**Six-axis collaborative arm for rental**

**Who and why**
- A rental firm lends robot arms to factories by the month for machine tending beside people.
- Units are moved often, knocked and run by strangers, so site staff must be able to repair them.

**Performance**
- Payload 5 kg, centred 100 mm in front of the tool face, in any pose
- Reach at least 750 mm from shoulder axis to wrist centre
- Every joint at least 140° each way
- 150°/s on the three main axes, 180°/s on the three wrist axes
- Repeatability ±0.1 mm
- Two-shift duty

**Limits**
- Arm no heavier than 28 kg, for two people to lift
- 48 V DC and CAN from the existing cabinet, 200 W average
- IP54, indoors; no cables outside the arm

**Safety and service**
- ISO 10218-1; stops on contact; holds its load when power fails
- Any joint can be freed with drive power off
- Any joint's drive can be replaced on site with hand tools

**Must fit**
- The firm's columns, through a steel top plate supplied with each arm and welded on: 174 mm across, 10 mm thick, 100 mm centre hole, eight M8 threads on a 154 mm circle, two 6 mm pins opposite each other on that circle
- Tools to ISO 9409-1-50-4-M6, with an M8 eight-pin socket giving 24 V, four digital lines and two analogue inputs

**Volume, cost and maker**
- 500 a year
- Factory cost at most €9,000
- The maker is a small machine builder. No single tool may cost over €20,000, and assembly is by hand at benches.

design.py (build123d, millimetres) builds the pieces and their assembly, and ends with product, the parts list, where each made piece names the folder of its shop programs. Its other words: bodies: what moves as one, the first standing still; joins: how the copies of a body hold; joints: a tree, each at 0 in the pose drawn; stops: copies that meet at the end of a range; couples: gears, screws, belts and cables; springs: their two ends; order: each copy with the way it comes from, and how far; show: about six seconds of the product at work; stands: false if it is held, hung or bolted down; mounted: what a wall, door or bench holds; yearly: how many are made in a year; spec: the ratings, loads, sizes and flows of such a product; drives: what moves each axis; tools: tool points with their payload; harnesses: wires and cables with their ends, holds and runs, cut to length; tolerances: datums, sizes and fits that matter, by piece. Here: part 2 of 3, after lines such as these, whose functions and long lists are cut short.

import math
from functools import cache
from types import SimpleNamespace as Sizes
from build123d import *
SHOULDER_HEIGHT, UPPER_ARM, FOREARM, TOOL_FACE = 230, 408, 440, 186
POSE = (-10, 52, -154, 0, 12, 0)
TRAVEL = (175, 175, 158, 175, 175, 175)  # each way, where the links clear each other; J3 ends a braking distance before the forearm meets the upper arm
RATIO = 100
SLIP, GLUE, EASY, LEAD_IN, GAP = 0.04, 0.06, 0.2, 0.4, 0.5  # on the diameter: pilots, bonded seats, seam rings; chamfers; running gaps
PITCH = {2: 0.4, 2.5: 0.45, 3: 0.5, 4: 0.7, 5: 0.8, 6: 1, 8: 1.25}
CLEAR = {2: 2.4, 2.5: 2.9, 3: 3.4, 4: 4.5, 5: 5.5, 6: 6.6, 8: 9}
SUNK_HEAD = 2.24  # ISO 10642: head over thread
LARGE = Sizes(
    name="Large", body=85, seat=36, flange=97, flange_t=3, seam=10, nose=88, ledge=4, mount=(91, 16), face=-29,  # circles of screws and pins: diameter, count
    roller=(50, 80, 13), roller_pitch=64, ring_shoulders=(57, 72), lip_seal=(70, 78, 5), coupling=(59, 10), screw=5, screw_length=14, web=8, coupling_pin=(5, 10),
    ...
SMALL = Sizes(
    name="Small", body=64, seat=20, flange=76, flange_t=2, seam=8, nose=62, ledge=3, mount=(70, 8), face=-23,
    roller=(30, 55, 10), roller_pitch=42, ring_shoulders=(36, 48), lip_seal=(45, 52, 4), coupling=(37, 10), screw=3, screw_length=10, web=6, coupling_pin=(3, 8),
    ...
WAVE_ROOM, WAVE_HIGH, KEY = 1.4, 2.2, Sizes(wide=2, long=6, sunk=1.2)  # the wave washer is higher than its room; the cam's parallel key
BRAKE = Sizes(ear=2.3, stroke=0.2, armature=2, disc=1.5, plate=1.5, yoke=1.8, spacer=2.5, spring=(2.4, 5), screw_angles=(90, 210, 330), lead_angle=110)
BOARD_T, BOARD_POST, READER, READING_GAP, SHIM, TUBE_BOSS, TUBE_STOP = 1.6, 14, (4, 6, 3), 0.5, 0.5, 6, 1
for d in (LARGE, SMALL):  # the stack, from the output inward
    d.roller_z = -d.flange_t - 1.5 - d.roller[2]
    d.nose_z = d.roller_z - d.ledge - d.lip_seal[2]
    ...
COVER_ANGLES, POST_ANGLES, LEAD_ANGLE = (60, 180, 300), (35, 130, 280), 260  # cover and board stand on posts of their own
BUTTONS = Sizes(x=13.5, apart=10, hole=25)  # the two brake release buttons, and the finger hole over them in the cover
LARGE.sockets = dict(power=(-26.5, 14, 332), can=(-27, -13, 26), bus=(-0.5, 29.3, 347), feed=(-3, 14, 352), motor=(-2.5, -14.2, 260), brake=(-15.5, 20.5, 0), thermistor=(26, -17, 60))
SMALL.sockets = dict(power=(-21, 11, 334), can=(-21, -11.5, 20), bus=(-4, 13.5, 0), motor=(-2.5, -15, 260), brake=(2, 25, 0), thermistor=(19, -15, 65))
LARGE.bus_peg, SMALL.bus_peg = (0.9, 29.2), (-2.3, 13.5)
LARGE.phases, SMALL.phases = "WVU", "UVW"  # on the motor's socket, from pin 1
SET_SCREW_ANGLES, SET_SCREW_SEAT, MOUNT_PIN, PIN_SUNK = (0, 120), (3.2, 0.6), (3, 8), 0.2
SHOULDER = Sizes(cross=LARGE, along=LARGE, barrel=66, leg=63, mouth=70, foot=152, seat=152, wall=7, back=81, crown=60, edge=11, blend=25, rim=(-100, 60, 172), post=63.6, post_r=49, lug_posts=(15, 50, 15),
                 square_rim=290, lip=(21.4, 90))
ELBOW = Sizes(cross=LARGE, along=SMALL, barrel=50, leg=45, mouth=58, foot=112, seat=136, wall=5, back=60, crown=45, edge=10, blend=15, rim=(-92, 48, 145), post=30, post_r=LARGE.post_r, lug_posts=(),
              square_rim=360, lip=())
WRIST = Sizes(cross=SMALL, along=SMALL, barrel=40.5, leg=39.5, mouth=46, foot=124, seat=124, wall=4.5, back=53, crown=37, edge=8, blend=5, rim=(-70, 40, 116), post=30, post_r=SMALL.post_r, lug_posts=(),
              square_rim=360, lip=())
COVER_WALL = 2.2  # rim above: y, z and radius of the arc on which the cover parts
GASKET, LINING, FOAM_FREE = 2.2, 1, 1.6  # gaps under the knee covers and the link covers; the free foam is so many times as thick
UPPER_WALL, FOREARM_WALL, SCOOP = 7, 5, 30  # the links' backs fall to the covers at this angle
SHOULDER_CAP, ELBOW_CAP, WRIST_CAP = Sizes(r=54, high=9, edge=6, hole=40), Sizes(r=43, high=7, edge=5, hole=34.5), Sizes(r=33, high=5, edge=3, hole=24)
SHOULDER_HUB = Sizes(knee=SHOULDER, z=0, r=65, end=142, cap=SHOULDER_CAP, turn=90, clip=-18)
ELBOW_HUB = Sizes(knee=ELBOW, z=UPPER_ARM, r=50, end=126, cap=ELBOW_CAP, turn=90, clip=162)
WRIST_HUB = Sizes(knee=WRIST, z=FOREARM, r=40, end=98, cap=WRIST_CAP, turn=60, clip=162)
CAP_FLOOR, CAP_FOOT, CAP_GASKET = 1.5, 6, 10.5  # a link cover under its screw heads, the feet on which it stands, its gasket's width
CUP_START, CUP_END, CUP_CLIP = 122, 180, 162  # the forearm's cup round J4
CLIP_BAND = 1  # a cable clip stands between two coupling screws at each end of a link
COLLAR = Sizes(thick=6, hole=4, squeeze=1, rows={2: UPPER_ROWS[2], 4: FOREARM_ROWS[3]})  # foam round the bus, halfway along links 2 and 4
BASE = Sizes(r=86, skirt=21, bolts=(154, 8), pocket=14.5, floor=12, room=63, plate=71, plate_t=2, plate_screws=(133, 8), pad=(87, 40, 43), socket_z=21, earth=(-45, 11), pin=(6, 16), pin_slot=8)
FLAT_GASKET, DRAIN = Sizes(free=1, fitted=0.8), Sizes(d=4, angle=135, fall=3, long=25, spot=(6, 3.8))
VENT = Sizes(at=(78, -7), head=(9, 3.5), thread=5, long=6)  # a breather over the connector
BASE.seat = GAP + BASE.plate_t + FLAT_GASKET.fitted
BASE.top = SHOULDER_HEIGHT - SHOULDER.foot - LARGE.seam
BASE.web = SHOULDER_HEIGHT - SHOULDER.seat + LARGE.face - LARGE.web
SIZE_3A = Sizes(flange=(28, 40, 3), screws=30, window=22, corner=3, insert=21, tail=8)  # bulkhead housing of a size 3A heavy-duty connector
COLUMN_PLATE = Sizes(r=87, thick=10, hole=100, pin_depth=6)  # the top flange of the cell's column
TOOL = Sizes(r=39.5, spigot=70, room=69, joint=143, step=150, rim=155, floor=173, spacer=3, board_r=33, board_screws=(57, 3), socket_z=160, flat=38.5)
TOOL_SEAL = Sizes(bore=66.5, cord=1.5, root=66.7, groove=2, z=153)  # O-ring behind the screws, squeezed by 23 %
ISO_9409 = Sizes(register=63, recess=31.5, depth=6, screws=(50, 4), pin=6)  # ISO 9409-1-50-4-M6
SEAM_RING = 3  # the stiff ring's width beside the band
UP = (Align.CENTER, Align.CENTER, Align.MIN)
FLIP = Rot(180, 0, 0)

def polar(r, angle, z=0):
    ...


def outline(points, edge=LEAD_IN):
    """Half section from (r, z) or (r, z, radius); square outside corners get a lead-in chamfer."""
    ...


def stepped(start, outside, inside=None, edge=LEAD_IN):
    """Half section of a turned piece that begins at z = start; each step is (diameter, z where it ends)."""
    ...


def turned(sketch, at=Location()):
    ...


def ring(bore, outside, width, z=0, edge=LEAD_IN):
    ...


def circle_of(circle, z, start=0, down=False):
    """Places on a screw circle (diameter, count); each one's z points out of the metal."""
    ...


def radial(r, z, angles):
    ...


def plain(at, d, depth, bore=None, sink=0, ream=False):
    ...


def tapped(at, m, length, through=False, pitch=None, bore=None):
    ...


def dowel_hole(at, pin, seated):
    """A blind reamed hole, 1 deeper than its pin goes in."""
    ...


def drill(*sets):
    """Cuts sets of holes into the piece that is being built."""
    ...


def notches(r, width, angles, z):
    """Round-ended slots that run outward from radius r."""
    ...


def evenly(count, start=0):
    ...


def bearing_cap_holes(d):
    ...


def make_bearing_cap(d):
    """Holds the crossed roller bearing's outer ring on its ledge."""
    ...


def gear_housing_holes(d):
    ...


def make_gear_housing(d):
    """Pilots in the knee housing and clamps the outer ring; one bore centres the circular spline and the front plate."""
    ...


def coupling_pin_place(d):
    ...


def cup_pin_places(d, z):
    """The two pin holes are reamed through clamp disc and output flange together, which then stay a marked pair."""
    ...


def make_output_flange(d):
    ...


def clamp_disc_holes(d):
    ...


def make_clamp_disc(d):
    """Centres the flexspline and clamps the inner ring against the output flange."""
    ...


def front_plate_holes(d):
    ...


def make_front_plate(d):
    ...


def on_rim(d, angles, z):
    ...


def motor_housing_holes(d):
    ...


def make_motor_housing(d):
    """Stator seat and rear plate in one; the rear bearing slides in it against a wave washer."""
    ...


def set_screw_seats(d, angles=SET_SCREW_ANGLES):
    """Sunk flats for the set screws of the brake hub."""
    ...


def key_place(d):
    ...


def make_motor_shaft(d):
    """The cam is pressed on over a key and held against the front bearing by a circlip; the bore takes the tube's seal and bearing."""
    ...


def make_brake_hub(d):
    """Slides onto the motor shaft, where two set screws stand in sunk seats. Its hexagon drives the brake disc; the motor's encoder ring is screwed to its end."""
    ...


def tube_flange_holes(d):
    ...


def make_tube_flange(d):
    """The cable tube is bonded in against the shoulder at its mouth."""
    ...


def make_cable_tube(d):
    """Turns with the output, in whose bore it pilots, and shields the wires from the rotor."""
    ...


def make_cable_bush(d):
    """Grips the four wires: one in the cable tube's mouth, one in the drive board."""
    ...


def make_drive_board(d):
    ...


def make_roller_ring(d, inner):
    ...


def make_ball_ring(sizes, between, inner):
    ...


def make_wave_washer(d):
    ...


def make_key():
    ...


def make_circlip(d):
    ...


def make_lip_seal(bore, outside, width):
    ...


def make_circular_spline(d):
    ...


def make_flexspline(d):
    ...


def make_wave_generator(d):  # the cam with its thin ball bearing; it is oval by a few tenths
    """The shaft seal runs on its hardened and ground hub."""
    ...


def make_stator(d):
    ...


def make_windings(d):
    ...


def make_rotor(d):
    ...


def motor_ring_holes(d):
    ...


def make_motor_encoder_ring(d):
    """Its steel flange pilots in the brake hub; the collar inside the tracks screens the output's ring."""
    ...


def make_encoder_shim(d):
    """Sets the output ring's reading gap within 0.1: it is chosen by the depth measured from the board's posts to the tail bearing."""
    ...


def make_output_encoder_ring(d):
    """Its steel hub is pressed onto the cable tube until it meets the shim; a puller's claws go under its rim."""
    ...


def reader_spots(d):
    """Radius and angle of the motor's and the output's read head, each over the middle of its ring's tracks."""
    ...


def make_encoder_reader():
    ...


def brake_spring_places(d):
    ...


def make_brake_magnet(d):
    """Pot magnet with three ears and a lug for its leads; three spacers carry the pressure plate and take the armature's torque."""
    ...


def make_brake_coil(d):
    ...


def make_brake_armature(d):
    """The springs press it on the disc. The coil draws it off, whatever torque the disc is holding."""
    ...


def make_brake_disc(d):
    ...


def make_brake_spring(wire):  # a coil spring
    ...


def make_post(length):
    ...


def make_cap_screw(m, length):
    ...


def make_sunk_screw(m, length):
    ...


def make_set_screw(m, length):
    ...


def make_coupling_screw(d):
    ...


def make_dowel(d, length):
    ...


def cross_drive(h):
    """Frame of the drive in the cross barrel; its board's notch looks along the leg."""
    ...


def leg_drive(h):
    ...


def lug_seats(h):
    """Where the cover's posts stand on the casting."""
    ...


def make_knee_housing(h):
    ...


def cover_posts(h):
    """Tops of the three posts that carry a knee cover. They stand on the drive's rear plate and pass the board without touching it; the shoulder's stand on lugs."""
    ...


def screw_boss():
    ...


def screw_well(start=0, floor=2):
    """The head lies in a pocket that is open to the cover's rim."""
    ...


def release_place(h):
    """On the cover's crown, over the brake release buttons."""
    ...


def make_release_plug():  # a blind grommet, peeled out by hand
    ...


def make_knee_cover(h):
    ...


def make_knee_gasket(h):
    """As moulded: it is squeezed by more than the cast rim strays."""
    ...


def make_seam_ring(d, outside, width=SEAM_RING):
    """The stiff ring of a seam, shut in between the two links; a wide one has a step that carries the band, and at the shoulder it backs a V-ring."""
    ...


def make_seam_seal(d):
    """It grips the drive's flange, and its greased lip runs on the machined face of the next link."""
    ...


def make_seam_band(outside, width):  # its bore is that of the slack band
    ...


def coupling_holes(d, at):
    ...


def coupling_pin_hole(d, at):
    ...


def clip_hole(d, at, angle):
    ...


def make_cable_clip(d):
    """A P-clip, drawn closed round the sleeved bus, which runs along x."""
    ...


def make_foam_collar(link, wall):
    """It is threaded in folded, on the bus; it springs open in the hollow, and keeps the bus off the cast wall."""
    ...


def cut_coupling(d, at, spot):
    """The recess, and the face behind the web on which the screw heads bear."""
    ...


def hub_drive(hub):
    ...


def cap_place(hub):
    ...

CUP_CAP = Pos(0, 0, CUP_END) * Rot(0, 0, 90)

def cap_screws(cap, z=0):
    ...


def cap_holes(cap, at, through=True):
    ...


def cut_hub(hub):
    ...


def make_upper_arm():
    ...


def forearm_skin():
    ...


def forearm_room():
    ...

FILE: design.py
def make_forearm():
    with BuildPart() as arm:
        add(forearm_skin())
        add(forearm_room(), mode=Mode.SUBTRACT)
        add(turned(stepped(CUP_START, [(SMALL.flange + 2, ELBOW.seat + SMALL.seam)], edge=0)), mode=Mode.SUBTRACT)
        cut_coupling(SMALL, leg_drive(ELBOW), WRIST_CAP.hole - 0.25)
        drill(cap_holes(WRIST_CAP, CUP_CAP, False), clip_hole(SMALL, leg_drive(ELBOW), CUP_CLIP))
        cut_hub(WRIST_HUB)
    return arm.part


def cap_skin(cap, wall=0):
    return turned(outline([(0, 0), (cap.r - wall, 0), (cap.r - wall - 0.4, cap.high - wall, cap.edge - wall), (0, cap.high - wall)]), Rot(0, 0, 60))


def cap_room(cap):
    return cap_skin(cap, COVER_WALL) - [at * screw_boss() for at in cap_screws(cap)]


def cap_feet(cap):
    """They stand on the link through the gasket and set its squeeze."""
    return [at * turned(outline([(0, -LINING), (CAP_FOOT / 2 - 0.1, -LINING), (CAP_FOOT / 2, 0), (0, 0)])) for at in cap_screws(cap)]


def cap_wells(cap):
    return [at * screw_well(-LINING, CAP_FLOOR) for at in cap_screws(cap)]


def make_link_cover(cap):
    with BuildPart() as cover:
        add(cap_skin(cap))
        add(cap_room(cap), mode=Mode.SUBTRACT)
        add(cap_feet(cap))
        add(cap_wells(cap), mode=Mode.SUBTRACT)
    return cover.part


def make_cover_gasket(cap):
    with BuildPart() as gasket:
        add(ring(2 * (cap.r - CAP_GASKET), 2 * cap.r, LINING * FOAM_FREE, edge=0))
        drill(plain(cap_screws(cap, LINING * FOAM_FREE), CAP_FOOT, LINING * FOAM_FREE))
    return gasket.part


# ================================================================ base
J1_IN_BASE = Pos(0, 0, SHOULDER_HEIGHT) * Rot(0, 180, 0) * leg_drive(SHOULDER)
SOCKET_PLACE = Plane((BASE.pad[0], 0, BASE.socket_z), (0, 1, 0), (1, 0, 0)).location
ON_GASKET = Pos(0, 0, FLAT_GASKET.fitted)
PIN_HOLE, PIN_SLOT = circle_of((BASE.bolts[0], 2), 0, 90, True)  # one pin locates the base; the other clocks it, in a slot that points to the first


def base_holes():
    b = BASE
    return [plain(circle_of(b.bolts, b.floor, 22.5), CLEAR[8], b.floor),
            dowel_hole([PIN_HOLE], b.pin, b.pin[1] - COLUMN_PLATE.pin_depth),
            tapped(circle_of(b.plate_screws, b.seat, 22.5, True), 2.5, 6.5),
            tapped([SOCKET_PLACE * at for at in circle_of((SIZE_3A.screws, 2), 0, 90)], 3, 8),
            tapped(radial(b.r, b.earth[1], b.earth[:1]), 5, 12, bore=(13, 3))]


def drain_hole():
    """Empties the recess round J1's nose at its floor, on the side away from the connector; the drill starts on a spot face."""
    inner_end = Rot(0, 0, DRAIN.angle) * Pos(LARGE.nose / 2, 0, BASE.web + LARGE.web + 2 + DRAIN.d / 2 + 0.1)
    return plain([inner_end * Rot(0, 90 + DRAIN.fall, 0) * Pos(0, 0, DRAIN.long)], DRAIN.d, DRAIN.long, bore=DRAIN.spot)


def vent_hole():
    """Leads past the connector's upper screw into its window, so that the sealed arm breathes as it warms and cools."""
    return tapped([Pos(*VENT.at, BASE.pad[2])], VENT.thread, BASE.pad[2] - BASE.socket_z - SIZE_3A.window / 2, True)


def make_base_vent():
    wide, high = VENT.head
    with BuildPart() as vent:
        revolve(stepped(-VENT.long, [(VENT.thread, 0), (wide, high)], [(2.5, high - 1), (wide - 4, high)]), Axis.Z)
    return vent.part


def base_skin(stock=0):
    b = BASE
    with BuildPart() as skin:
        revolve(outline([(0, -stock), (b.r + stock / 40, -stock), (b.r - 0.5, b.skirt, 3), (67, 50, 50), (SHOULDER.leg + 0.5, b.top), *[(SHOULDER.leg, b.top + stock)] * bool(stock), (0, b.top + stock)], 0), Axis.Z)
        with BuildSketch(Plane.XY.offset(-stock)), Locations((b.pad[0] - 18, 0)):
            RectangleRounded(42, b.pad[1] + 2, 3)
        extrude(amount=b.pad[2] + stock, taper=1.5)
    return skin.part


def base_room():
    """The hollow under the web, with six ribs."""
    with BuildPart() as room:
        revolve(outline([(0, -3), (BASE.room, -3), (BASE.room - 3, BASE.web - 1.5, 6), (0, BASE.web - 1.5)]), Axis.Z)
        with BuildSketch(Plane.XY.offset(BASE.web)), PolarLocations(54, 6, 30):
            RectangleRounded(28, 7, 3)
        extrude(amount=-22, taper=2, mode=Mode.SUBTRACT)
    return room.part


def make_base():
    b = BASE
    with BuildPart() as base:
        add(base_skin())
        split(bisect_by=Plane.YZ.offset(b.pad[0]), keep=Keep.BOTTOM)
        add(base_room(), mode=Mode.SUBTRACT)
        Cylinder(b.plate + 0.3, b.seat, align=UP, mode=Mode.SUBTRACT)
        extrude(notches(b.bolts[0] / 2, b.pocket, evenly(b.bolts[1], 22.5), b.floor), b.top, mode=Mode.SUBTRACT)
        with BuildSketch(Plane(SOCKET_PLACE)):
            RectangleRounded(SIZE_3A.window, SIZE_3A.window, SIZE_3A.corner)
        extrude(amount=b.room - b.pad[0] - 5, mode=Mode.SUBTRACT)
        with BuildSketch(Plane(PIN_SLOT)):
            SlotOverall(b.pin_slot, b.pin[0])
        extrude(amount=-base_holes()[1].depth, mode=Mode.SUBTRACT)
        cut_coupling(LARGE, J1_IN_BASE, 36)
        drill(*base_holes(), drain_hole(), vent_hole())
    return base.part


def base_plate_holes():
    return [plain(circle_of(BASE.plate_screws, 0, 22.5, True), CLEAR[2.5], BASE.plate_t, sink=2.5 * SUNK_HEAD)]


def make_base_plate():
    with BuildPart() as plate:
        Cylinder(BASE.plate, BASE.plate_t, align=UP)
        drill(*base_plate_holes())
    return plate.part


def base_gasket_holes():
    return plain(base_plate_holes()[0].at, CLEAR[2.5], FLAT_GASKET.free)


def make_base_gasket():
    with BuildPart() as gasket:
        add(ring(2 * BASE.room, 2 * BASE.plate, FLAT_GASKET.free, edge=0))
        drill(base_gasket_holes())
    return gasket.part


def make_socket_gasket():
    c = SIZE_3A
    with BuildPart() as gasket:
        with BuildSketch():
            RectangleRounded(*c.flange[:2], 6)
            RectangleRounded(c.window, c.window, c.corner, mode=Mode.SUBTRACT)
        extrude(amount=FLAT_GASKET.free)
        drill(plain(circle_of((c.screws, 2), FLAT_GASKET.free, 90), CLEAR[3], FLAT_GASKET.free))
    return gasket.part


def column_plate_holes():
    return [tapped(circle_of(BASE.bolts, COLUMN_PLATE.thick, 22.5), 8, COLUMN_PLATE.thick, True),
            dowel_hole(circle_of((BASE.bolts[0], 2), COLUMN_PLATE.thick, 90), BASE.pin, COLUMN_PLATE.pin_depth)]


def make_column_plate():
    with BuildPart() as plate:
        Cylinder(COLUMN_PLATE.r, COLUMN_PLATE.thick, align=UP)
        Hole(COLUMN_PLATE.hole / 2)
        drill(*column_plate_holes())
    return plate.part


def make_base_socket():
    """Bulkhead housing of the rectangular connector, with its crimp insert and locking lever."""
    c, (wide, high, thick) = SIZE_3A, SIZE_3A.flange
    with BuildPart() as socket:
        for size, z, length in (((wide, high, 6), 0, thick), ((26, 23.5, c.corner), thick, 15), ((c.insert, c.insert, c.corner), -c.tail, c.tail)):
            with BuildSketch(Plane.XY.offset(z)):
                RectangleRounded(*size)
            extrude(amount=length)
        with BuildSketch(Plane.XY.offset(8)):
            with Locations((0, 8)):
                RectangleRounded(32, 24, 3)
            with Locations((0, 6)):
                Rectangle(29, 25, mode=Mode.SUBTRACT)
        extrude(amount=16)
        with Locations((0, 0, 12)):
            Cylinder(2.5, 34, rotation=(0, 90, 0))
        drill(plain(circle_of((c.screws, 2), thick, 90), CLEAR[3], thick))
    return socket.part


def make_base_plug():  # hood and gland; the cable goes with the cabinet
    with BuildPart() as hood:
        for z, size in ((0, (28, 29, 3)), (16, (28, 29, 3)), (32, (22, 22, 8))):
            with BuildSketch(Plane.XY.offset(z)):
                RectangleRounded(*size)
        loft(ruled=True)
        with BuildSketch(Plane.XY.offset(32), Plane.XY.offset(38)):
            RegularPolygon(10, 6, major_radius=False)
        extrude(amount=4.5)
        revolve(outline([(0, 32), (8.5, 32), (8.5, 48, 2.5), (0, 48)], 0), Axis.Z)
    return hood.part


# ================================================================ tool flange, in the wrist's frame
TOOL_WEB = WRIST.seat - SMALL.face + SMALL.web
TOOL_SCREW_Z = TOOL.joint + 4.5
TOOL_SOCKET = radial(TOOL.flat, TOOL.socket_z, [0])[0]
TOOL_BOARD = Pos(0, 0, TOOL.floor - TOOL.spacer) * FLIP


def tool_ring_holes():
    return [coupling_holes(SMALL, leg_drive(WRIST)), coupling_pin_hole(SMALL, leg_drive(WRIST)), tapped(radial(TOOL.spigot / 2, TOOL_SCREW_Z, evenly(6, 30)), 3, 7)]


def tool_ring_blank():
    face = WRIST.seat - SMALL.face
    return turned(stepped(WRIST.seat + SEAM_RING + GAP, [(2 * TOOL.r, TOOL.joint), (TOOL.spigot - SLIP, TOOL.step), (TOOL.room - EASY / 2, TOOL.rim)],
                          [(SMALL.flange + 0.6, WRIST.seat + SMALL.seam), (SMALL.nose + 2, face - 2), (SMALL.lip_seal[0], face), (SMALL.tube_flange + 3, TOOL_WEB), (TOOL.room - 9, TOOL.rim)]))


def make_tool_ring():
    with BuildPart() as tool:
        add(tool_ring_blank())
        add(ring(TOOL_SEAL.root, TOOL.spigot, TOOL_SEAL.groove, TOOL_SEAL.z - TOOL_SEAL.groove / 2, 0), mode=Mode.SUBTRACT)
        drill(*tool_ring_holes())
    return tool.part


def make_tool_seal():
    with BuildPart() as seal:
        Torus((TOOL_SEAL.bore + TOOL_SEAL.cord) / 2, TOOL_SEAL.cord / 2)
    return seal.part


def tool_flange_holes():
    return [plain(radial(TOOL.r - 0.2, TOOL_SCREW_Z, evenly(6, 30)), CLEAR[3], 4.5, sink=3 * SUNK_HEAD),
            tapped(circle_of(ISO_9409.screws, TOOL_FACE, 45), 6, 8.5),
            plain(circle_of((ISO_9409.screws[0], 1), TOOL_FACE), ISO_9409.pin, 7, ream=True),
            tapped(circle_of(TOOL.board_screws, TOOL.floor, 90, True), 2.5, 6.2),
            tapped(radial(TOOL.r, TOOL.socket_z, [0]), 8, 5.5, True, 0.5, (13, TOOL.r - TOOL.flat))]


def make_tool_flange():
    step = TOOL_FACE - ISO_9409.depth
    with BuildPart() as flange:
        revolve(outline([(0, TOOL.floor), (TOOL.room / 2, TOOL.floor), (TOOL.room / 2, TOOL.step + 1.5), (TOOL.spigot / 2, TOOL.step + 0.2), (TOOL.spigot / 2, TOOL.joint), (TOOL.r, TOOL.joint),
                         (TOOL.r, step - 1.5), (TOOL.r - 1.5, step), (ISO_9409.register / 2, step), (ISO_9409.register / 2, TOOL_FACE),
                         (ISO_9409.recess / 2, TOOL_FACE), (ISO_9409.recess / 2, step), (0, step)]), Axis.Z)
        drill(*tool_flange_holes())
    return flange.part


def make_tool_board():
    with BuildPart() as board:
        Cylinder(TOOL.board_r, BOARD_T, align=UP)
        drill(plain(circle_of(TOOL.board_screws, BOARD_T, -90), 2.7, BOARD_T))
    return board.part


def make_tool_socket():
    """M8 socket with eight pins, under its knurled cap."""
    with BuildPart() as socket:
        revolve(stepped(-4.5, [(8, 0), (12, 2), (9, 3), (11, 12)]), Axis.Z)
        with Locations((0, 0, 4)), PolarLocations(5.6, 20):
            Box(0.7, 0.7, 8, align=UP, rotation=(0, 0, 45), mode=Mode.SUBTRACT)
    return socket.part


# ================================================================ places
STEPS = [(SHOULDER_HEIGHT, (0, 0, 1)), (0, (0, 1, 0)), (UPPER_ARM, (0, 1, 0)), (0, (0, 0, 1)), (FOREARM, (0, 1, 0)), (0, (0, 0, 1))]
LINK_NAMES = ["base", "shoulder", "upper arm", "elbow", "forearm", "wrist", "tool"]
FOOT = Pos(0, 0, COLUMN_PLATE.thick)
LINKS = [FOOT]
for (rise, axis), angle in zip(STEPS, POSE):
    LINKS.append(LINKS[-1] * Pos(0, 0, rise) * Rot(*(angle * a for a in axis)))
KNEES = [(SHOULDER, LINKS[1] * Rot(0, 180, 0)), (ELBOW, LINKS[3]), (WRIST, LINKS[5])]


def point(at, p=(0, 0, 0)):
    return [round(v, 4) for v in (at * Pos(p)).position]


def way(at, v=(0, 0, 1)):
    return [round(c, 6) for c in (at * Pos(v)).position - at.position]


def joint(n, crosswise):
    """Joint n: its drive's frame in the housing (at), and the same frame as the output has turned it (out)."""
    knee, place = KNEES[(n - 1) // 2]
    at, axis = place * (cross_drive if crosswise else leg_drive)(knee), way(LINKS[n], STEPS[n - 1][1])
    sense = round(Vector(axis).dot(Vector(way(at)))) * (-1 if n % 2 else 1)
    return Sizes(n=n, name=f"J{n}", d=LARGE if n < 4 else SMALL, knee=knee, crosswise=crosswise, at=at, out=at * Rot(0, 0, sense * POSE[n - 1] + 180 * (n == 2)), axis=axis, sense=sense,
                 home=LINK_NAMES[n - 1 + n % 2], driven=LINK_NAMES[n - n % 2], seam=at * Pos(0, 0, 0 if crosswise else knee.seat - knee.foot) * FLIP)


JOINTS = [joint(n, n in (2, 3, 5)) for n in range(1, 7)]
J1, J2, J3, J4, J5, J6 = JOINTS
BIG, LITTLE = JOINTS[:3], JOINTS[3:]
CAPS = [(SHOULDER_CAP, LINKS[2] * cap_place(SHOULDER_HUB)), (ELBOW_CAP, LINKS[2] * cap_place(ELBOW_HUB)), (WRIST_CAP, LINKS[4] * CUP_CAP), (WRIST_CAP, LINKS[4] * cap_place(WRIST_HUB))]
SEAMS = Sizes(shoulder=(2 * SHOULDER.leg, LARGE.seam - GAP), elbow=(LARGE.flange + 3, LARGE.seam - GAP), forearm=(2 * ELBOW.leg, CUP_START - ELBOW.foot - GAP), wrist=(SMALL.flange + 3, SMALL.seam - GAP))


def heads(at, holes, lift=0):
    return [at * p * Pos(0, 0, lift) for p in holes.at]


def ball_places(j):
    return [j.at * Pos(0, 0, z) for z in (j.d.front_ball_z, j.d.rear_ball_z)]


def bush_places(j):
    return [j.out * Pos(0, 0, j.d.face - TUBE_BOSS) * FLIP, j.at * Pos(0, 0, j.d.board_z + BOARD_T)]


def post_places(j, z, angles=POST_ANGLES):
    return [j.at * at * Rot(0, 0, 30) for at in on_rim(j.d, angles, z)]


def cable_clip(j, link, at, angle, turn):
    """The clip on a link's web at joint j: where its spacer stands, where it lies, and where the bus passes it."""
    seat, c = LINKS[link] * clip_hole(j.d, at, angle).at[0] * Pos(0, 0, -j.d.web) * FLIP, j.d.loom
    place = seat * Pos(0, 0, c.spacer) * Rot(0, 0, turn)
    return Sizes(j=j, link=link, seat=seat, at=place, eye=place * Pos(0, -c.reach, c.d / 2 + CLIP_BAND))


def collar_place(link):
    z, offset, lean = COLLAR.rows[link][:3]
    return LINKS[link] * Pos(0, -offset, z) * Rot(lean, 0, 0) * Pos(0, 0, -COLLAR.thick / 2)


CLIPS = [cable_clip(J2, 2, hub_drive(SHOULDER_HUB), SHOULDER_HUB.clip, -18), cable_clip(J3, 2, hub_drive(ELBOW_HUB), ELBOW_HUB.clip, -8),
         cable_clip(J4, 4, leg_drive(ELBOW), CUP_CLIP, -18), cable_clip(J5, 4, hub_drive(WRIST_HUB), WRIST_HUB.clip, 0)]


def drive_pieces(d):
    return Sizes(
        bearing_cap=make_bearing_cap(d), gear_housing=make_gear_housing(d), output_flange=make_output_flange(d), clamp_disc=make_clamp_disc(d),
        front_plate=make_front_plate(d), motor_housing=make_motor_housing(d), motor_shaft=make_motor_shaft(d), brake_hub=make_brake_hub(d),
        brake_magnet=make_brake_magnet(d), brake_coil=make_brake_coil(d), brake_armature=make_brake_armature(d), brake_disc=make_brake_disc(d), brake_spring=make_brake_spring(d.brake.wire),
        cable_clip=make_cable_clip(d), clip_spacer=ring(3.2, 5, d.loom.spacer, edge=0), clip_screw=make_cap_screw(3, d.loom.screw),
        encoder_shim=make_encoder_shim(d), tube_flange=make_tube_flange(d), cable_tube=make_cable_tube(d),
        cable_bush=make_cable_bush(d), drive_board=make_drive_board(d), roller_outer=make_roller_ring(d, False), roller_inner=make_roller_ring(d, True),
        output_seal=make_lip_seal(*d.lip_seal), circular_spline=make_circular_spline(d), flexspline=make_flexspline(d), wave_generator=make_wave_generator(d),
        shaft_seal=make_lip_seal(*d.shaft_seal), ball_outer=make_ball_ring(d.ball, d.ball_split, False), ball_inner=make_ball_ring(d.ball, d.ball_split, True),
        tube_seal=make_lip_seal(*d.tube_seal), tail_outer=make_ball_ring(d.tail, d.tail_split, False), tail_inner=make_ball_ring(d.tail, d.tail_split, True), stator=make_stator(d),
        windings=make_windings(d), rotor=make_rotor(d), wave_washer=make_wave_washer(d), circlip=make_circlip(d), motor_encoder_ring=make_motor_encoder_ring(d),
        output_encoder_ring=make_output_encoder_ring(d), mount_screw=make_cap_screw(3, 2 * d.seam - 6), spline_screw=make_cap_screw(*d.spline_screw),
        cup_screw=make_cap_screw(*d.cup_screw), cup_pin=make_dowel(*d.cup_pin), coupling_pin=make_dowel(*d.coupling_pin), coupling_screw=make_coupling_screw(d))


if __name__ == "__main__":
    large, small = drive_pieces(LARGE), drive_pieces(SMALL)
    reader, key, release_plug, seam_seal = make_encoder_reader(), make_key(), make_release_plug(), make_seam_seal(LARGE)
    post, cover_post, short_post, long_post = (make_post(length) for length in (BOARD_POST, ELBOW.post, *SHOULDER.lug_posts[:2]))
    m25x8, m25x10, m3x6, m3x8, m8x20 = make_cap_screw(2.5, 8), make_cap_screw(2.5, 10), make_cap_screw(3, 6), make_cap_screw(3, 8), make_cap_screw(8, 20)
    sunk2, sunk25, sunk3, set_screw = make_sunk_screw(2, 6), make_sunk_screw(2.5, 8), make_sunk_screw(3, 10), make_set_screw(3, 4)
    mount_pin, base_pin, forearm_gasket = make_dowel(*MOUNT_PIN), make_dowel(*BASE.pin), make_cover_gasket(WRIST_CAP)
    forearm_cover, shoulder_ring, shoulder_band = make_link_cover(WRIST_CAP), make_seam_ring(LARGE, *SEAMS.shoulder), make_seam_band(*SEAMS.shoulder)
    wrist_ring, spacer, m3x10 = make_seam_ring(SMALL, SEAMS.wrist[0]), ring(2.7, 5, TOOL.spacer, edge=0), make_cap_screw(3, 10)
    assembly = Compound(children=[
        FOOT * make_base(),  # Base-1
        Pos() * make_column_plate(),  # Column plate-1
        FOOT * Pos(0, 0, GAP) * make_base_plate(),  # Base plate-1
        *[at * sunk25 for at in heads(FOOT * Pos(0, 0, GAP), base_plate_holes()[0])],  # Base plate screw
        FOOT * Pos(0, 0, GAP + BASE.plate_t) * make_base_gasket(),  # Base gasket-1
        FOOT * SOCKET_PLACE * make_socket_gasket(),  # Base socket gasket-1
        FOOT * SOCKET_PLACE * ON_GASKET * make_base_socket(),  # Base socket-1
        FOOT * SOCKET_PLACE * ON_GASKET * Pos(0, 0, 18) * make_base_plug(),  # Base plug-1
        *[at * ON_GASKET * m3x10 for at in heads(FOOT, base_holes()[3], 3)],  # Socket screw
        heads(FOOT, base_holes()[4], -3)[0] * ring(5.3, 10, 1, edge=0),  # Earth washer-1
        heads(FOOT, base_holes()[4], -2)[0] * make_cap_screw(5, 8),  # Earth screw-1
        FOOT * vent_hole().at[0] * make_base_vent(),  # Base vent-1
        *[at * m8x20 for at in heads(FOOT, base_holes()[0])],  # Anchor bolt
        *[at * base_pin for at in heads(Pos(), column_plate_holes()[1], -COLUMN_PLATE.pin_depth)],  # Base pin
        KNEES[0][1] * make_knee_housing(SHOULDER),  # Shoulder housing-1
        KNEES[0][1] * make_knee_cover(SHOULDER),  # Shoulder cover-1
        KNEES[0][1] * make_knee_gasket(SHOULDER),  # Shoulder gasket-1
        KNEES[1][1] * make_knee_housing(ELBOW),  # Elbow housing-1
        KNEES[1][1] * make_knee_cover(ELBOW),  # Elbow cover-1
        KNEES[1][1] * make_knee_gasket(ELBOW),  # Elbow gasket-1
        KNEES[2][1] * make_knee_housing(WRIST),  # Wrist housing-1
        KNEES[2][1] * make_knee_cover(WRIST),  # Wrist cover-1
        KNEES[2][1] * make_knee_gasket(WRIST),  # Wrist gasket-1
        *[place * at * Pos(0, 0, 2) * m3x8 for knee, place in KNEES for at in cover_posts(knee)],  # Knee cover screw

        *[place * release_place(knee) * release_plug for knee, place in KNEES],  # Release plug
        LINKS[2] * make_upper_arm(),  # Upper arm-1
        collar_place(2) * make_foam_collar(2, UPPER_WALL),  # Upper arm foam collar-1
        CAPS[0][1] * Pos(0, 0, LINING) * make_link_cover(SHOULDER_CAP),  # Upper arm shoulder cover-1
        CAPS[0][1] * make_cover_gasket(SHOULDER_CAP),  # Upper arm shoulder gasket-1
        CAPS[1][1] * Pos(0, 0, LINING) * make_link_cover(ELBOW_CAP),  # Upper arm elbow cover-1
        CAPS[1][1] * make_cover_gasket(ELBOW_CAP),  # Upper arm elbow gasket-1
        LINKS[4] * make_forearm(),  # Forearm-1
        collar_place(4) * make_foam_collar(4, FOREARM_WALL),  # Forearm foam collar-1
        *[at * Pos(0, 0, LINING) * forearm_cover for _, at in CAPS[2:]],  # Forearm cover
        *[at * forearm_gasket for _, at in CAPS[2:]],  # Forearm gasket
        *[place * at * m3x8 for cap, place in CAPS for at in cap_screws(cap, LINING + CAP_FLOOR)],  # Link cover screw
        *[j.seam * shoulder_ring for j in (J1, J2)],  # Shoulder seam ring
        *[j.seam * seam_seal for j in (J1, J2)],  # Shoulder seam seal
        *[j.seam * shoulder_band for j in (J1, J2)],  # Shoulder seam band
        J3.seam * make_seam_ring(LARGE, SEAMS.elbow[0]),  # Elbow seam ring-1
        J3.seam * make_seam_band(*SEAMS.elbow),  # Elbow seam band-1
        J4.seam * make_seam_ring(SMALL, *SEAMS.forearm),  # Forearm seam ring-1
        J4.seam * make_seam_band(*SEAMS.forearm),  # Forearm seam band-1
        *[j.seam * wrist_ring for j in (J5, J6)],  # Wrist seam ring
        J5.seam * make_seam_band(*SEAMS.wrist),  # Wrist seam band-1
        LINKS[6] * make_tool_ring(),  # Tool ring-1
        LINKS[6] * Pos(0, 0, TOOL_SEAL.z) * make_tool_seal(),  # Tool seal-1
        LINKS[6] * make_tool_flange(),  # Tool flange-1
        *[at * sunk3 for at in heads(LINKS[6], tool_flange_holes()[0])],  # Tool flange screw
        LINKS[6] * TOOL_BOARD * make_tool_board(),  # Tool board-1
        *[at * m25x10 for at in heads(LINKS[6], tool_flange_holes()[3], TOOL.spacer + BOARD_T)],  # Tool board screw
        *[at * spacer for at in heads(LINKS[6], tool_flange_holes()[3])],  # Tool board spacer
        LINKS[6] * TOOL_SOCKET * make_tool_socket(),  # Tool socket-1
        *[j.at * large.bearing_cap for j in BIG],  # Large bearing cap
        *[j.at * large.gear_housing for j in BIG],  # Large gear housing
        *[j.out * large.output_flange for j in BIG],  # Large output flange
        *[j.out * large.clamp_disc for j in BIG],  # Large clamp disc
        *[j.at * large.front_plate for j in BIG],  # Large front plate
        *[j.at * large.motor_housing for j in BIG],  # Large motor housing
        *[j.at * large.motor_shaft for j in BIG],  # Large motor shaft
        *[j.at * large.brake_hub for j in BIG],  # Large brake hub
        *[j.at * large.brake_magnet for j in BIG],  # Large brake magnet
        *[j.at * large.brake_coil for j in BIG],  # Large brake coil
        *[j.at * large.brake_armature for j in BIG],  # Large brake armature
        *[j.at * large.brake_disc for j in BIG],  # Large brake disc
        *[j.at * at * large.brake_spring for j in BIG for at in brake_spring_places(j.d)],  # Large brake spring
        *[j.out * large.encoder_shim for j in BIG],  # Large encoder shim
        *[j.out * large.tube_flange for j in BIG],  # Large tube flange
        *[j.out * large.cable_tube for j in BIG],  # Large cable tube
        *[at * large.cable_bush for j in BIG for at in bush_places(j)],  # Large cable bush
        *[j.at * Pos(0, 0, j.d.board_z) * large.drive_board for j in BIG],  # Large drive board
        *[j.at * large.roller_outer for j in BIG],  # Large output bearing outer ring
        *[j.out * large.roller_inner for j in BIG],  # Large output bearing inner ring
        *[j.at * Pos(0, 0, j.d.nose_z) * large.output_seal for j in BIG],  # Large output seal
        *[j.at * large.circular_spline for j in BIG],  # Large circular spline
        *[j.out * large.flexspline for j in BIG],  # Large flexspline
        *[j.at * large.wave_generator for j in BIG],  # Large wave generator
        *[j.at * Pos(0, 0, j.d.front_ball_z - 1) * FLIP * large.shaft_seal for j in BIG],  # Large shaft seal
        *[at * large.ball_outer for j in BIG for at in ball_places(j)],  # Large motor bearing outer ring
        *[at * large.ball_inner for j in BIG for at in ball_places(j)],  # Large motor bearing inner ring
        *[j.at * large.stator for j in BIG],  # Large stator
        *[j.at * large.windings for j in BIG],  # Large windings
        *[j.at * large.rotor for j in BIG],  # Large rotor
        *[j.at * Pos(0, 0, j.d.tail_ball_z) * large.tail_outer for j in BIG],  # Large tail bearing outer ring
        *[j.out * Pos(0, 0, j.d.tail_ball_z) * large.tail_inner for j in BIG],  # Large tail bearing inner ring
        *[j.at * Pos(0, 0, j.d.shaft_z + j.d.tube_seal[2]) * FLIP * large.tube_seal for j in BIG],  # Large tube seal
        *[j.at * Pos(0, 0, j.d.rear_ball_z + j.d.ball[2]) * large.wave_washer for j in BIG],  # Large wave washer
        *[j.at * large.circlip for j in BIG],  # Large circlip
        *[j.at * large.motor_encoder_ring for j in BIG],  # Large motor encoder ring
        *[j.out * large.output_encoder_ring for j in BIG],  # Large output encoder ring
        *[at * large.mount_screw for j in BIG for at in heads(j.at, bearing_cap_holes(j.d)[0])],  # Large mount screw
        *[at * large.spline_screw for j in BIG for at in heads(j.at, front_plate_holes(j.d)[0])],  # Large spline screw
        *[at * large.cup_screw for j in BIG for at in heads(j.out, clamp_disc_holes(j.d)[0], j.d.boss[2])],  # Large cup screw
        *[at * large.cup_pin for j in BIG for at in [j.out * p for p in cup_pin_places(j.d, j.d.boss[2] - PIN_SUNK - j.d.cup_pin[1])]],  # Large cup pin
        *[j.out * coupling_pin_place(j.d) * Pos(0, 0, -j.d.pin_out) * large.coupling_pin for j in BIG],  # Large coupling pin
        *[at * large.coupling_screw for j in BIG for at in [j.out * p for p in circle_of(j.d.coupling, j.d.face - j.d.web, 0, True)]],  # Large coupling screw
        *[c.seat * large.clip_spacer for c in CLIPS[:2]],  # Large clip spacer
        *[c.at * large.cable_clip for c in CLIPS[:2]],  # Large cable clip
        *[c.at * Pos(0, 0, 2 * CLIP_BAND) * large.clip_screw for c in CLIPS[:2]],  # Large clip screw
        *[j.at * small.bearing_cap for j in LITTLE],  # Small bearing cap
        *[j.at * small.gear_housing for j in LITTLE],  # Small gear housing
        *[j.out * small.output_flange for j in LITTLE],  # Small output flange
        *[j.out * small.clamp_disc for j in LITTLE],  # Small clamp disc
        *[j.at * small.front_plate for j in LITTLE],  # Small front plate
        *[j.at * small.motor_housing for j in LITTLE],  # Small motor housing
        *[j.at * small.motor_shaft for j in LITTLE],  # Small motor shaft
        *[j.at * small.brake_hub for j in LITTLE],  # Small brake hub
        *[j.at * small.brake_magnet for j in LITTLE],  # Small brake magnet
        *[j.at * small.brake_coil for j in LITTLE],  # Small brake coil
        *[j.at * small.brake_armature for j in LITTLE],  # Small brake armature
        *[j.at * small.brake_disc for j in LITTLE],  # Small brake disc
        *[j.at * at * small.brake_spring for j in LITTLE for at in brake_spring_places(j.d)],  # Small brake spring
        *[j.out * small.encoder_shim for j in LITTLE],  # Small encoder shim
        *[j.out * small.tube_flange for j in LITTLE],  # Small tube flange
        *[j.out * small.cable_tube for j in LITTLE],  # Small cable tube
        *[at * small.cable_bush for j in LITTLE for at in bush_places(j)],  # Small cable bush
        *[j.at * Pos(0, 0, j.d.board_z) * small.drive_board for j in LITTLE],  # Small drive board
        *[j.at * small.roller_outer for j in LITTLE],  # Small output bearing outer ring
        *[j.out * small.roller_inner for j in LITTLE],  # Small output bearing inner ring
        *[j.at * Pos(0, 0, j.d.nose_z) * small.output_seal for j in LITTLE],  # Small output seal
        *[j.at * small.circular_spline for j in LITTLE],  # Small circular spline
        *[j.out * small.flexspline for j in LITTLE],  # Small flexspline
        *[j.at * small.wave_generator for j in LITTLE],  # Small wave generator
        *[j.at * Pos(0, 0, j.d.front_ball_z - 1) * FLIP * small.shaft_seal for j in LITTLE],  # Small shaft seal
        *[at * small.ball_outer for j in LITTLE for at in ball_places(j)],  # Small motor bearing outer ring
        *[at * small.ball_inner for j in LITTLE for at in ball_places(j)],  # Small motor bearing inner ring
        *[j.at * small.stator for j in LITTLE],  # Small stator
        *[j.at * small.windings for j in LITTLE],  # Small windings
        *[j.at * small.rotor for j in LITTLE],  # Small rotor
        *[j.at * Pos(0, 0, j.d.tail_ball_z) * small.tail_outer for j in LITTLE],  # Small tail bearing outer ring
        *[j.out * Pos(0, 0, j.d.tail_ball_z) * small.tail_inner for j in LITTLE],  # Small tail bearing inner ring
        *[j.at * Pos(0, 0, j.d.shaft_z + j.d.tube_seal[2]) * FLIP * small.tube_seal for j in LITTLE],  # Small tube seal
        *[j.at * Pos(0, 0, j.d.rear_ball_z + j.d.ball[2]) * small.wave_washer for j in LITTLE],  # Small wave washer
        *[j.at * small.circlip for j in LITTLE],  # Small circlip
        *[j.at * small.motor_encoder_ring for j in LITTLE],  # Small motor encoder ring
        *[j.out * small.output_encoder_ring for j in LITTLE],  # Small output encoder ring
        *[at * small.mount_screw for j in LITTLE for at in heads(j.at, bearing_cap_holes(j.d)[0])],  # Small mount screw
        *[at * small.spline_screw for j in LITTLE for at in heads(j.at, front_plate_holes(j.d)[0])],  # Small spline screw
        *[at * small.cup_screw for j in LITTLE for at in heads(j.out, clamp_disc_holes(j.d)[0], j.d.boss[2])],  # Small cup screw
        *[at * small.cup_pin for j in LITTLE for at in [j.out * p for p in cup_pin_places(j.d, j.d.boss[2] - PIN_SUNK - j.d.cup_pin[1])]],  # Small cup pin
        *[j.out * coupling_pin_place(j.d) * Pos(0, 0, -j.d.pin_out) * small.coupling_pin for j in LITTLE],  # Small coupling pin
        *[at * small.coupling_screw for j in LITTLE for at in [j.out * p for p in circle_of(j.d.coupling, j.d.face - j.d.web, 0, True)]],  # Small coupling screw
        *[c.seat * small.clip_spacer for c in CLIPS[2:]],  # Small clip spacer
        *[c.at * small.cable_clip for c in CLIPS[2:]],  # Small cable clip
        *[c.at * Pos(0, 0, 2 * CLIP_BAND) * small.clip_screw for c in CLIPS[2:]],  # Small clip screw
        *[j.at * key_place(j.d) * key for j in JOINTS],  # Cam key
        *[at * sunk2 for j in JOINTS for at in heads(j.at, gear_housing_holes(j.d)[3])],  # Cartridge screw
        *[at * sunk2 for j in JOINTS for at in heads(j.at, motor_housing_holes(j.d)[0])],  # Motor housing screw
        *[at * sunk2 for j in JOINTS for at in heads(j.out, tube_flange_holes(j.d)[0])],  # Tube flange screw
        *[at * set_screw for j in JOINTS for at in heads(j.at, set_screw_seats(j.d), 4 - SET_SCREW_SEAT[1])],  # Set screw
        *[j.at * Pos(j.d.mount[0] / 2, 0, PIN_SUNK - j.d.flange_t) * mount_pin for j in JOINTS],  # Mount pin
        *[at * m25x8 for j in JOINTS for at in heads(j.at, motor_housing_holes(j.d)[2], BRAKE.ear)],  # Brake screw
        *[at * sunk2 for j in JOINTS for at in heads(j.at, motor_ring_holes(j.d))],  # Encoder ring screw
        *[j.at * Pos(polar(*spot, j.d.board_z)) * reader for j in JOINTS for spot in reader_spots(j.d)],  # Encoder reader
        *[at * post for j in JOINTS for at in post_places(j, j.d.back_z)],  # Board post
        *[at * m3x6 for j in JOINTS for at in post_places(j, j.d.board_z + BOARD_T)],  # Board screw
        KNEES[0][1] * lug_seats(SHOULDER)[1] * long_post,  # Long cover post-1
        *[KNEES[0][1] * at * short_post for at in lug_seats(SHOULDER)[::2]],  # Short cover post
        *[at * cover_post for j in (J3, J5) for at in post_places(j, j.d.back_z, COVER_ANGLES)],  # Cover post
    ])


# ================================================================ product
ORANGE, BLACK, GREY, ANODISED = "#ea6a3a paint", "#17171a plastic", "#34363b plastic", "black anodised aluminium"
CAST, BAR = "aluminium A356", "aluminium 6061-T6"  # the castings are heat treated to T6 before they are machined


def made(material, finish, *names):
    return {name: {"folder": name.lower().replace(" ", "_"), "material": material, "finish": finish} for name in names}


def bought(name, material, finish, grams, threads=None):
    return {"bought": name, "material": material, "finish": finish, "grams": grams, **({"threads": threads} if threads else {})}


def thread(male, m, at, length, pitch=None):
    return {"male": male, "d": m, "pitch": pitch or PITCH[m], "from": point(at), "to": point(at, (0, 0, -length))}


def standoff(length):
    return bought(f"nickel-plated hexagon post M3, 5 across flats, {length} long, with a 6 mm stud", "steel", "nickel", round(0.17 * length, 1), [thread(True, 3, Pos(), 6), thread(False, 3, Pos(0, 0, length), 7)])


def drive_list(d, gear, motor, brake, preload, grams):
    size = lambda sizes: " x ".join(f"{v:g}" for v in sizes)
    roller, ball, g = f"crossed roller bearing {size(d.roller)}, split outer ring", {"bought": "BEARING 6805" if d is LARGE else "BEARING 6803"}, iter(grams)
    tail = f"thin ball bearing {'6701' if d is LARGE else 'MR128'}-2RS, {size(d.tail)}"
    listed = {
        "output bearing outer ring": bought(roller, "bearing steel", "ground steel", next(g)), "output bearing inner ring": bought(roller, "bearing steel", "ground steel", next(g)),
        "circular spline": bought(gear, "alloy steel", "grey steel", next(g)), "flexspline": bought(gear, "alloy steel", "bright steel", next(g)),
        "wave generator": bought(gear, "alloy steel", "bright steel", next(g)),
        "stator": bought(motor, "laminated silicon steel", "steel", next(g)), "windings": bought(motor, "copper, potted", "copper", next(g)),
        "rotor": bought(motor, "steel ring with neodymium magnets", "nickel", next(g)),
        "motor bearing outer ring": ball, "motor bearing inner ring": ball,
        "output seal": bought(f"radial shaft seal {size(d.lip_seal)}", "rubber NBR", "black rubber", 4), "shaft seal": bought(f"radial shaft seal {size(d.shaft_seal)}", "rubber FKM", "brown rubber", 1),
        "tube seal": bought(f"radial shaft seal {size(d.tube_seal)}", "rubber FKM", "brown rubber", 0.4),
        "tail bearing outer ring": bought(tail, "bearing steel", "ground steel", next(g)), "tail bearing inner ring": bought(tail, "bearing steel", "ground steel", next(g)),
        "wave washer": {**bought(f"wave spring washer for bearing {ball['bought'][-4:]}, {size(d.wave)}, {WAVE_HIGH} high, {preload} N at {WAVE_ROOM}", "spring steel", "bright steel", next(g)), "flexible": True},
        "circlip": {**bought(f"external circlip DIN471 {size((d.stub, d.clip[1]))}", "spring steel", "blackened steel", next(g)), "flexible": True},
        "motor encoder ring": bought(f"magnetic encoder ring {size(d.motor_ring)} on a steel flange, two tracks, read axially", "ferrite on steel", "dark grey plastic", next(g)),
        "output encoder ring": bought(f"absolute magnetic encoder ring {size(d.output_ring)} on a hub, two tracks, read axially", "ferrite on steel", "dark grey plastic", next(g)),
        "encoder shim": bought(f"shim ring {size((d.tail[0], d.tail_split, SHIM))}, from a set of 0.1 to 1 in steps of 0.05", "stainless steel", "stainless steel", 0.1),
        "brake magnet": bought(brake, "low-carbon steel", "nickel", next(g)), "brake coil": bought(brake, "copper, potted", "copper", next(g)),
        "brake armature": bought(brake, "nitrided steel", "grey steel", next(g)), "brake disc": bought(brake, "steel with friction linings", "brown plastic", next(g)),
        "brake spring": {**bought(brake, "spring steel", "steel", 0.06), "flexible": True},
        "cable clip": {**bought(f"miniature nylon P-clip {d.loom.d} mm, {d.loom.wide} wide, M3", "PA6", "black plastic", 0.3), "flexible": True},
        "clip spacer": bought(f"spacer sleeve 3.2 x 5 x {d.loom.spacer}", "brass", "nickel", d.loom.spacer / 10), "clip screw": {"bought": f"ISO4762 M3x{d.loom.screw}"},
        "mount screw": {"bought": f"ISO4762 M3x{2 * d.seam - 6}", "finish": "zinc flake steel"}, "spline screw": {"bought": "ISO4762 M{}x{}".format(*d.spline_screw)}, "cup screw": {"bought": "ISO4762 M{}x{}".format(*d.cup_screw)},
        "cup pin": {"bought": "ISO2338 {}x{}".format(*d.cup_pin)}, "coupling pin": {"bought": "ISO2338 {}x{}".format(*d.coupling_pin)},
        "coupling screw": {"bought": f"{'ISO4762' if d is LARGE else 'ISO4017'} M{d.screw}x{d.screw_length}", "finish": "blackened steel"}}
    own = lambda material, finish, *names: made(material, finish, *(f"{d.name} {name}" for name in names))
    return {**own(*(("alloy steel 42CrMo4", "zinc steel") if d is LARGE else ("aluminium 7075-T6", ANODISED)), "bearing cap"),
            **own("aluminium 7075-T6", ANODISED, "output flange"), **own("aluminium 7075-T6", "aluminium", "clamp disc"), **own(BAR, "aluminium", "front plate", "motor housing"),
            **own(*(("steel C45", "zinc steel") if d is LARGE else (BAR, "aluminium")), "gear housing"),
            **own("steel C45", "blackened steel", "motor shaft", "brake hub"), **own("stainless steel 303", "stainless steel", "tube flange"),
            **own("stainless steel 304", "stainless steel", "cable tube"), **own("silicone", "white rubber", "cable bush"), **own("FR4", "green", "drive board"),
            **{f"{d.name} {name}": entry for name, entry in listed.items()}}


CONNECTOR = "heavy-duty rectangular connector, size 3A, crimp insert of 5 poles and earth, 0.14 to 2.5 mm2, 16 A: bulkhead housing with lever, and hood with gland"
PIECES = {
    **made(CAST, ORANGE, "Base", "Shoulder housing", "Upper arm", "Elbow housing", "Forearm", "Wrist housing"),
    **made("ABS", GREY, "Shoulder cover", "Elbow cover", "Wrist cover"), **made("ABS", BLACK, "Upper arm shoulder cover", "Upper arm elbow cover", "Forearm cover"),
    **made("foam", "black rubber", "Shoulder gasket", "Elbow gasket", "Wrist gasket", "Upper arm shoulder gasket", "Upper arm elbow gasket", "Forearm gasket"),  # closed-cell EPDM
    **made("foam", "black rubber", "Upper arm foam collar", "Forearm foam collar"),  # soft polyurethane
    **made("rubber NBR", "black rubber", "Base gasket", *(f"{seam.capitalize()} seam band" for seam in vars(SEAMS))),
    **made("acetal (POM)", BLACK, *(f"{seam.capitalize()} seam ring" for seam in vars(SEAMS))),
    **made("mild steel S235", "#2a86c8 paint", "Column plate"), **made("aluminium 5052-H32", "aluminium", "Base plate"), **made(BAR, "anodised aluminium", "Tool ring", "Tool flange"), **made("FR4", "green", "Tool board"),
    # The brakes hold 200 and 40 N m on the joint: over the 120 and 16 that the loaded arm asks, under the reducers' peaks.
    # Their springs press with 6 x 19 and 3 x 10.5 N, on two faces at a friction of 0.35; at 24 V the coils pull about 170 and 50 N across the stroke.
    # Brake, hub and encoder rings come off with a hexagon key and a puller.
    **drive_list(LARGE, "strain wave reducer, high-torque hollow cup set 25, 100 to 1, 87 N m at 2000 rpm, 140 N m average, 204 N m peak",
                 "frameless torque motor 80 x 20, bore 47, 48 V, 1.8 N m at 9 A, 5 N m peak, with thermistor",
                 "thin spring-applied disc brake 2 N m, 24 V, 16 W to open, 2 W to hold, 66 x 12.5, bore 41", 60, (157, 113, 175, 60, 126, 230, 160, 150, 2, 1, 1.4, 1.8, 29, 8, 110, 26, 33, 15)),
    **drive_list(SMALL, "strain wave reducer, hollow cup set 17, 100 to 1, 24 N m, 54 N m peak",
                 "frameless torque motor 60 x 10, bore 33, 48 V, 0.5 N m at 3 A, 1.4 N m peak, with thermistor",
                 "thin spring-applied disc brake 0.4 N m, 24 V, 12 W to open, 1.3 W to hold, 48 x 11, bore 30", 40, (71, 49, 75, 30, 45, 68, 70, 54, 0.7, 0.4, 0.5, 0.7, 21, 5, 50, 10, 17, 7)),
    "Shoulder seam seal": bought("V-ring axial lip seal 95 A, for shafts of 93 to 98", "rubber NBR", "black rubber", 12),
    "Tool seal": {"bought": f"ORING {TOOL_SEAL.bore}x{TOOL_SEAL.cord}", "material": "rubber NBR"},
    "Base socket gasket": bought("flat gasket for a size 3A bulkhead housing", "rubber NBR", "black rubber", 0.7),
    "Base vent": bought("screw-in breather vent M5 with a PTFE membrane and a seal, IP66", "stainless steel", "stainless steel", 2, [thread(True, VENT.thread, Pos(), VENT.long)]),
    "Release plug": bought(f"blind grommet for a {BUTTONS.hole} mm hole", "rubber EPDM", "#34363b rubber", 1.2),
    "Encoder reader": bought("magnetic encoder read head, absolute 18 bit, SPI, 3.3 V", "epoxy package with tinned copper pads", "black plastic", 0.2),
    "Board post": standoff(BOARD_POST), "Cover post": standoff(ELBOW.post), "Short cover post": standoff(SHOULDER.lug_posts[0]), "Long cover post": standoff(SHOULDER.lug_posts[1]),
    "Cam key": bought("parallel key DIN6885 A 2 x 2 x 6, steel C45", "steel C45", "bright steel", 0.2),
    "Tool board spacer": bought("spacer sleeve 2.7 x 5 x 3", "brass", "nickel", 0.4),
    "Base socket": bought(CONNECTOR, "zinc die casting", "#77797c paint", 55), "Base plug": bought(CONNECTOR, "zinc die casting", "#a5a8ab paint", 70),
    "Tool socket": bought("circular connector M8, 8 pins, panel, 30 V, 1.5 A, with cap", "nickel-plated brass", "nickel", 9, [thread(True, 8, Pos(), 4.5, 0.5)]),
    **{name: {"bought": standard} for standard, names in {
        "ISO10642 M2x6": ("Motor housing screw", "Tube flange screw", "Cartridge screw", "Encoder ring screw"), "ISO10642 M2.5x8": ("Base plate screw",), "ISO10642 M3x10": ("Tool flange screw",),
        "ISO4026 M3x4": ("Set screw",), "ISO2338 3x8": ("Mount pin",), "ISO2338 6x16": ("Base pin",), "ISO4762 M2.5x8": ("Brake screw",), "ISO4762 M2.5x10": ("Tool board screw",),
        "ISO4762 M3x6": ("Board screw",), "ISO4762 M3x10": ("Socket screw",), "ISO4762 M5x8": ("Earth screw",), "ISO7089 M5": ("Earth washer",)}.items() for name in names},
    **{name: {"bought": "ISO4762 M3x8", "finish": "blackened steel"} for name in ("Knee cover screw", "Link cover screw")},
    "Anchor bolt": {"bought": "ISO4762 M8x20", "finish": "zinc steel"},
}


def copies(name, count, group=0):
    return [f"{name}-{group * count + k + 1}" for k in range(count)]


def of(j, name, count=1):
    """Joint j's copies of a drive piece: pieces that both sizes share begin with a capital."""
    return copies(name, count, j.n - 1) if name[0].isupper() else copies(f"{j.d.name} {name}", count, (j.n - 1) % 3)


def each(j, *names):
    return [of(j, name)[0] for name in names]


def clip_pieces(c):
    return [f"{c.j.d.name} {name}-{c.j.n - c.link + 1}" for name in ("clip spacer", "cable clip", "clip screw")]


BOARD_FIXINGS = {j.name: of(j, "Board screw", 3) for j in JOINTS}
COVER_POSTS = [["Long cover post-1", *copies("Short cover post", 2)], copies("Cover post", 3), copies("Cover post", 3, 1)]
SEAM_PIECES = dict(**{f"J{k}": [f"Shoulder seam {name}-{k}" for name in ("ring", "seal", "band")] for k in (1, 2)}, J3=["Elbow seam ring-1", "Elbow seam band-1"],
                   J4=["Forearm seam ring-1", "Forearm seam band-1"], J5=["Wrist seam ring-1", "Wrist seam band-1"], J6=["Wrist seam ring-2"])
KNEE_NAMES, CAP_NAMES = ("Shoulder", "Elbow", "Wrist"), ("Upper arm shoulder cover-1", "Upper arm elbow cover-1", "Forearm cover-1", "Forearm cover-2")
CAP_GASKETS = [name.replace("cover", "gasket") for name in CAP_NAMES]
BODIES = {name: [] for name in LINK_NAMES}
BODIES["base"] += ["Base-1"]
BODIES["upper arm"] += ["Upper arm-1", "Upper arm foam collar-1", *CAP_NAMES[:2], *CAP_GASKETS[:2], *copies("Link cover screw", 6)]
BODIES["forearm"] += ["Forearm-1", "Forearm foam collar-1", *CAP_NAMES[2:], *CAP_GASKETS[2:], *copies("Link cover screw", 6, 1)]
BODIES["tool"] += ["Tool flange-1", "Tool ring-1", "Tool seal-1", "Tool board-1", "Tool socket-1", *copies("Tool flange screw", 6), *copies("Tool board screw", 3), *copies("Tool board spacer", 3)]
for k, name in enumerate(KNEE_NAMES):
    BODIES[name.lower()] += [f"{name} housing-1", f"{name} cover-1", f"{name} gasket-1", f"Release plug-{k + 1}", *COVER_POSTS[k], *copies("Knee cover screw", 3, k)]
for c in CLIPS:
    BODIES[LINK_NAMES[c.link]] += clip_pieces(c)
UNFOLDED = {2: (3,), 3: (2, 5), 5: (3,)}  # the joints that must stand straight before a joint has its whole range
JOINS, HINGES, COUPLES, SPRINGS, STOPS = [[pin, "Column plate-1", "press"] for pin in copies("Base pin", 2)], [], [], [], []  # all dowels: m6 in H7, and shut in at both ends
JOINS += [[f"Release plug-{k}", f"{name} cover-1", "press"] for k, name in enumerate(KNEE_NAMES, 1)]
JOINS += [[f"{link} foam collar-1", f"{link}-1", "press"] for link in ("Upper arm", "Forearm")]
for j in JOINTS:
    d, rotor, brake, springs = j.d, f"{j.name} rotor", f"{j.name} brake", of(j, "brake spring", j.d.brake.springs)
    outer, inner, bushes = of(j, "motor bearing outer ring", 2), of(j, "motor bearing inner ring", 2), of(j, "cable bush", 2)
    BODIES[j.home] += [*each(j, "bearing cap", "gear housing", "front plate", "motor housing", "drive board", "output bearing outer ring", "output seal", "circular spline", "shaft seal",
                             "stator", "windings", "wave washer", "brake magnet", "brake coil", "Mount pin"), *outer, bushes[1], *of(j, "mount screw", d.mount[1]), *of(j, "spline screw", d.spline_screws[1]),
                       *of(j, "Motor housing screw", 4), *of(j, "Cartridge screw", 4), *of(j, "Brake screw", 3), *springs, *of(j, "Encoder reader", 2), *of(j, "Board post", 3), *BOARD_FIXINGS[j.name], *SEAM_PIECES[j.name]]
    BODIES[j.driven] += [*each(j, "output flange", "clamp disc", "output bearing inner ring", "flexspline", "tube flange", "cable tube", "tail bearing inner ring", "encoder shim", "output encoder ring", "coupling pin"), bushes[0],
                         *of(j, "cup pin", 2), *of(j, "cup screw", d.cup_screws[1]), *of(j, "coupling screw", d.coupling[1]), *of(j, "Tube flange screw", 4)]
    BODIES[rotor] = [*each(j, "motor shaft", "rotor", "wave generator", "brake hub", "brake disc", "motor encoder ring",
                           "Cam key", "circlip", "tube seal", "tail bearing outer ring"), *inner, *of(j, "Set screw", 2), *of(j, "Encoder ring screw", 3)]
    BODIES[brake] = of(j, "brake armature")
    JOINS += [[*each(j, a, b), how] for a, b, how in (
        ("stator", "motor housing", "glue"), ("rotor", "motor shaft", "glue"),
        ("cable tube", "tube flange", "glue"), ("output seal", "bearing cap", "press"), ("shaft seal", "front plate", "press"), ("tube seal", "motor shaft", "press"),
        ("wave generator", "motor shaft", "press"), ("tail bearing inner ring", "cable tube", "press"), ("output encoder ring", "cable tube", "press"), ("coupling pin", "output flange", "press"))]
    JOINS += [[pin, *of(j, "output flange"), "press"] for pin in of(j, "cup pin", 2)] + [[*of(j, "Mount pin"), f"{j.home.capitalize()} housing-1", "press"]]
    JOINS += [[a, *of(j, b), "glue" if a in outer else "press"] for a, b in zip(outer[:1] + inner + bushes, ("front plate", "motor shaft", "motor shaft", "cable tube", "drive board"))]
    JOINS += [[head, *of(j, "drive board"), "solder"] for head in of(j, "Encoder reader", 2)]
    stiff, *band = SEAM_PIECES[j.name]
    JOINS += [[b, of(j, "bearing cap")[0] if j in (J3, J5) or "seal" in b else stiff, "press"] for b in band]  # a band or V-ring is stretched on by hand and holds by its tension
    others = UNFOLDED.get(j.n, ())
    first = {f"J{n} brake": BRAKE.stroke for n in (j.n, *others)} | {f"J{n}": -POSE[n - 1] for n in others}
    HINGES += [{"name": j.name, "type": "hinge", "on": LINK_NAMES[j.n - 1], "moves": LINK_NAMES[j.n], "at": point(LINKS[j.n]), "axis": j.axis,
                "range": [side * TRAVEL[j.n - 1] - POSE[j.n - 1] for side in (-1, 1)], "after": first},
               {"name": rotor, "type": "hinge", "on": j.home, "moves": rotor, "at": point(j.at, (0, 0, d.stack_z)), "axis": way(j.at, (0, 0, j.sense))},
               {"name": brake, "type": "slide", "on": j.home, "moves": brake, "at": point(j.at, (0, 0, d.disc_z)), "axis": way(j.at * FLIP), "range": [0, BRAKE.stroke]}]
    COUPLES += [{"follows": rotor, "drive": j.name, "ratio": -RATIO, "between": each(j, "wave generator", "circular spline" if j.n % 2 else "flexspline"), "unit": True}]
    SPRINGS += [{"copy": spring, "from": [j.home, point(j.at * at)], "to": [brake, point(j.at * at, (0, 0, BRAKE.spring[1]))]} for spring, at in zip(springs, brake_spring_places(d))]
    STOPS += [{"joint": brake, "at": at, "between": each(j, "brake armature", other)} for at, other in ((0, "brake disc"), (BRAKE.stroke, "brake magnet"))]
HINGES.sort(key=lambda hinge: len(hinge["name"]))


# ---------------------------------------------------------------- order of assembly
def put(names, at=None, travel=0):
    """A step: the copies come along at's z, from the side that travel's sign gives."""
    names = [names] if isinstance(names, str) else names
    return {"put": names, **({"from": way(at, (0, 0, math.copysign(1, travel))), "travel": abs(travel)} if travel else {})}


def one_by_one(names, places, travel=25):
    return [put(name, at, travel) for name, at in zip(names, places)]


def group(name, *steps):
    return {"group": name, "steps": list(steps)}
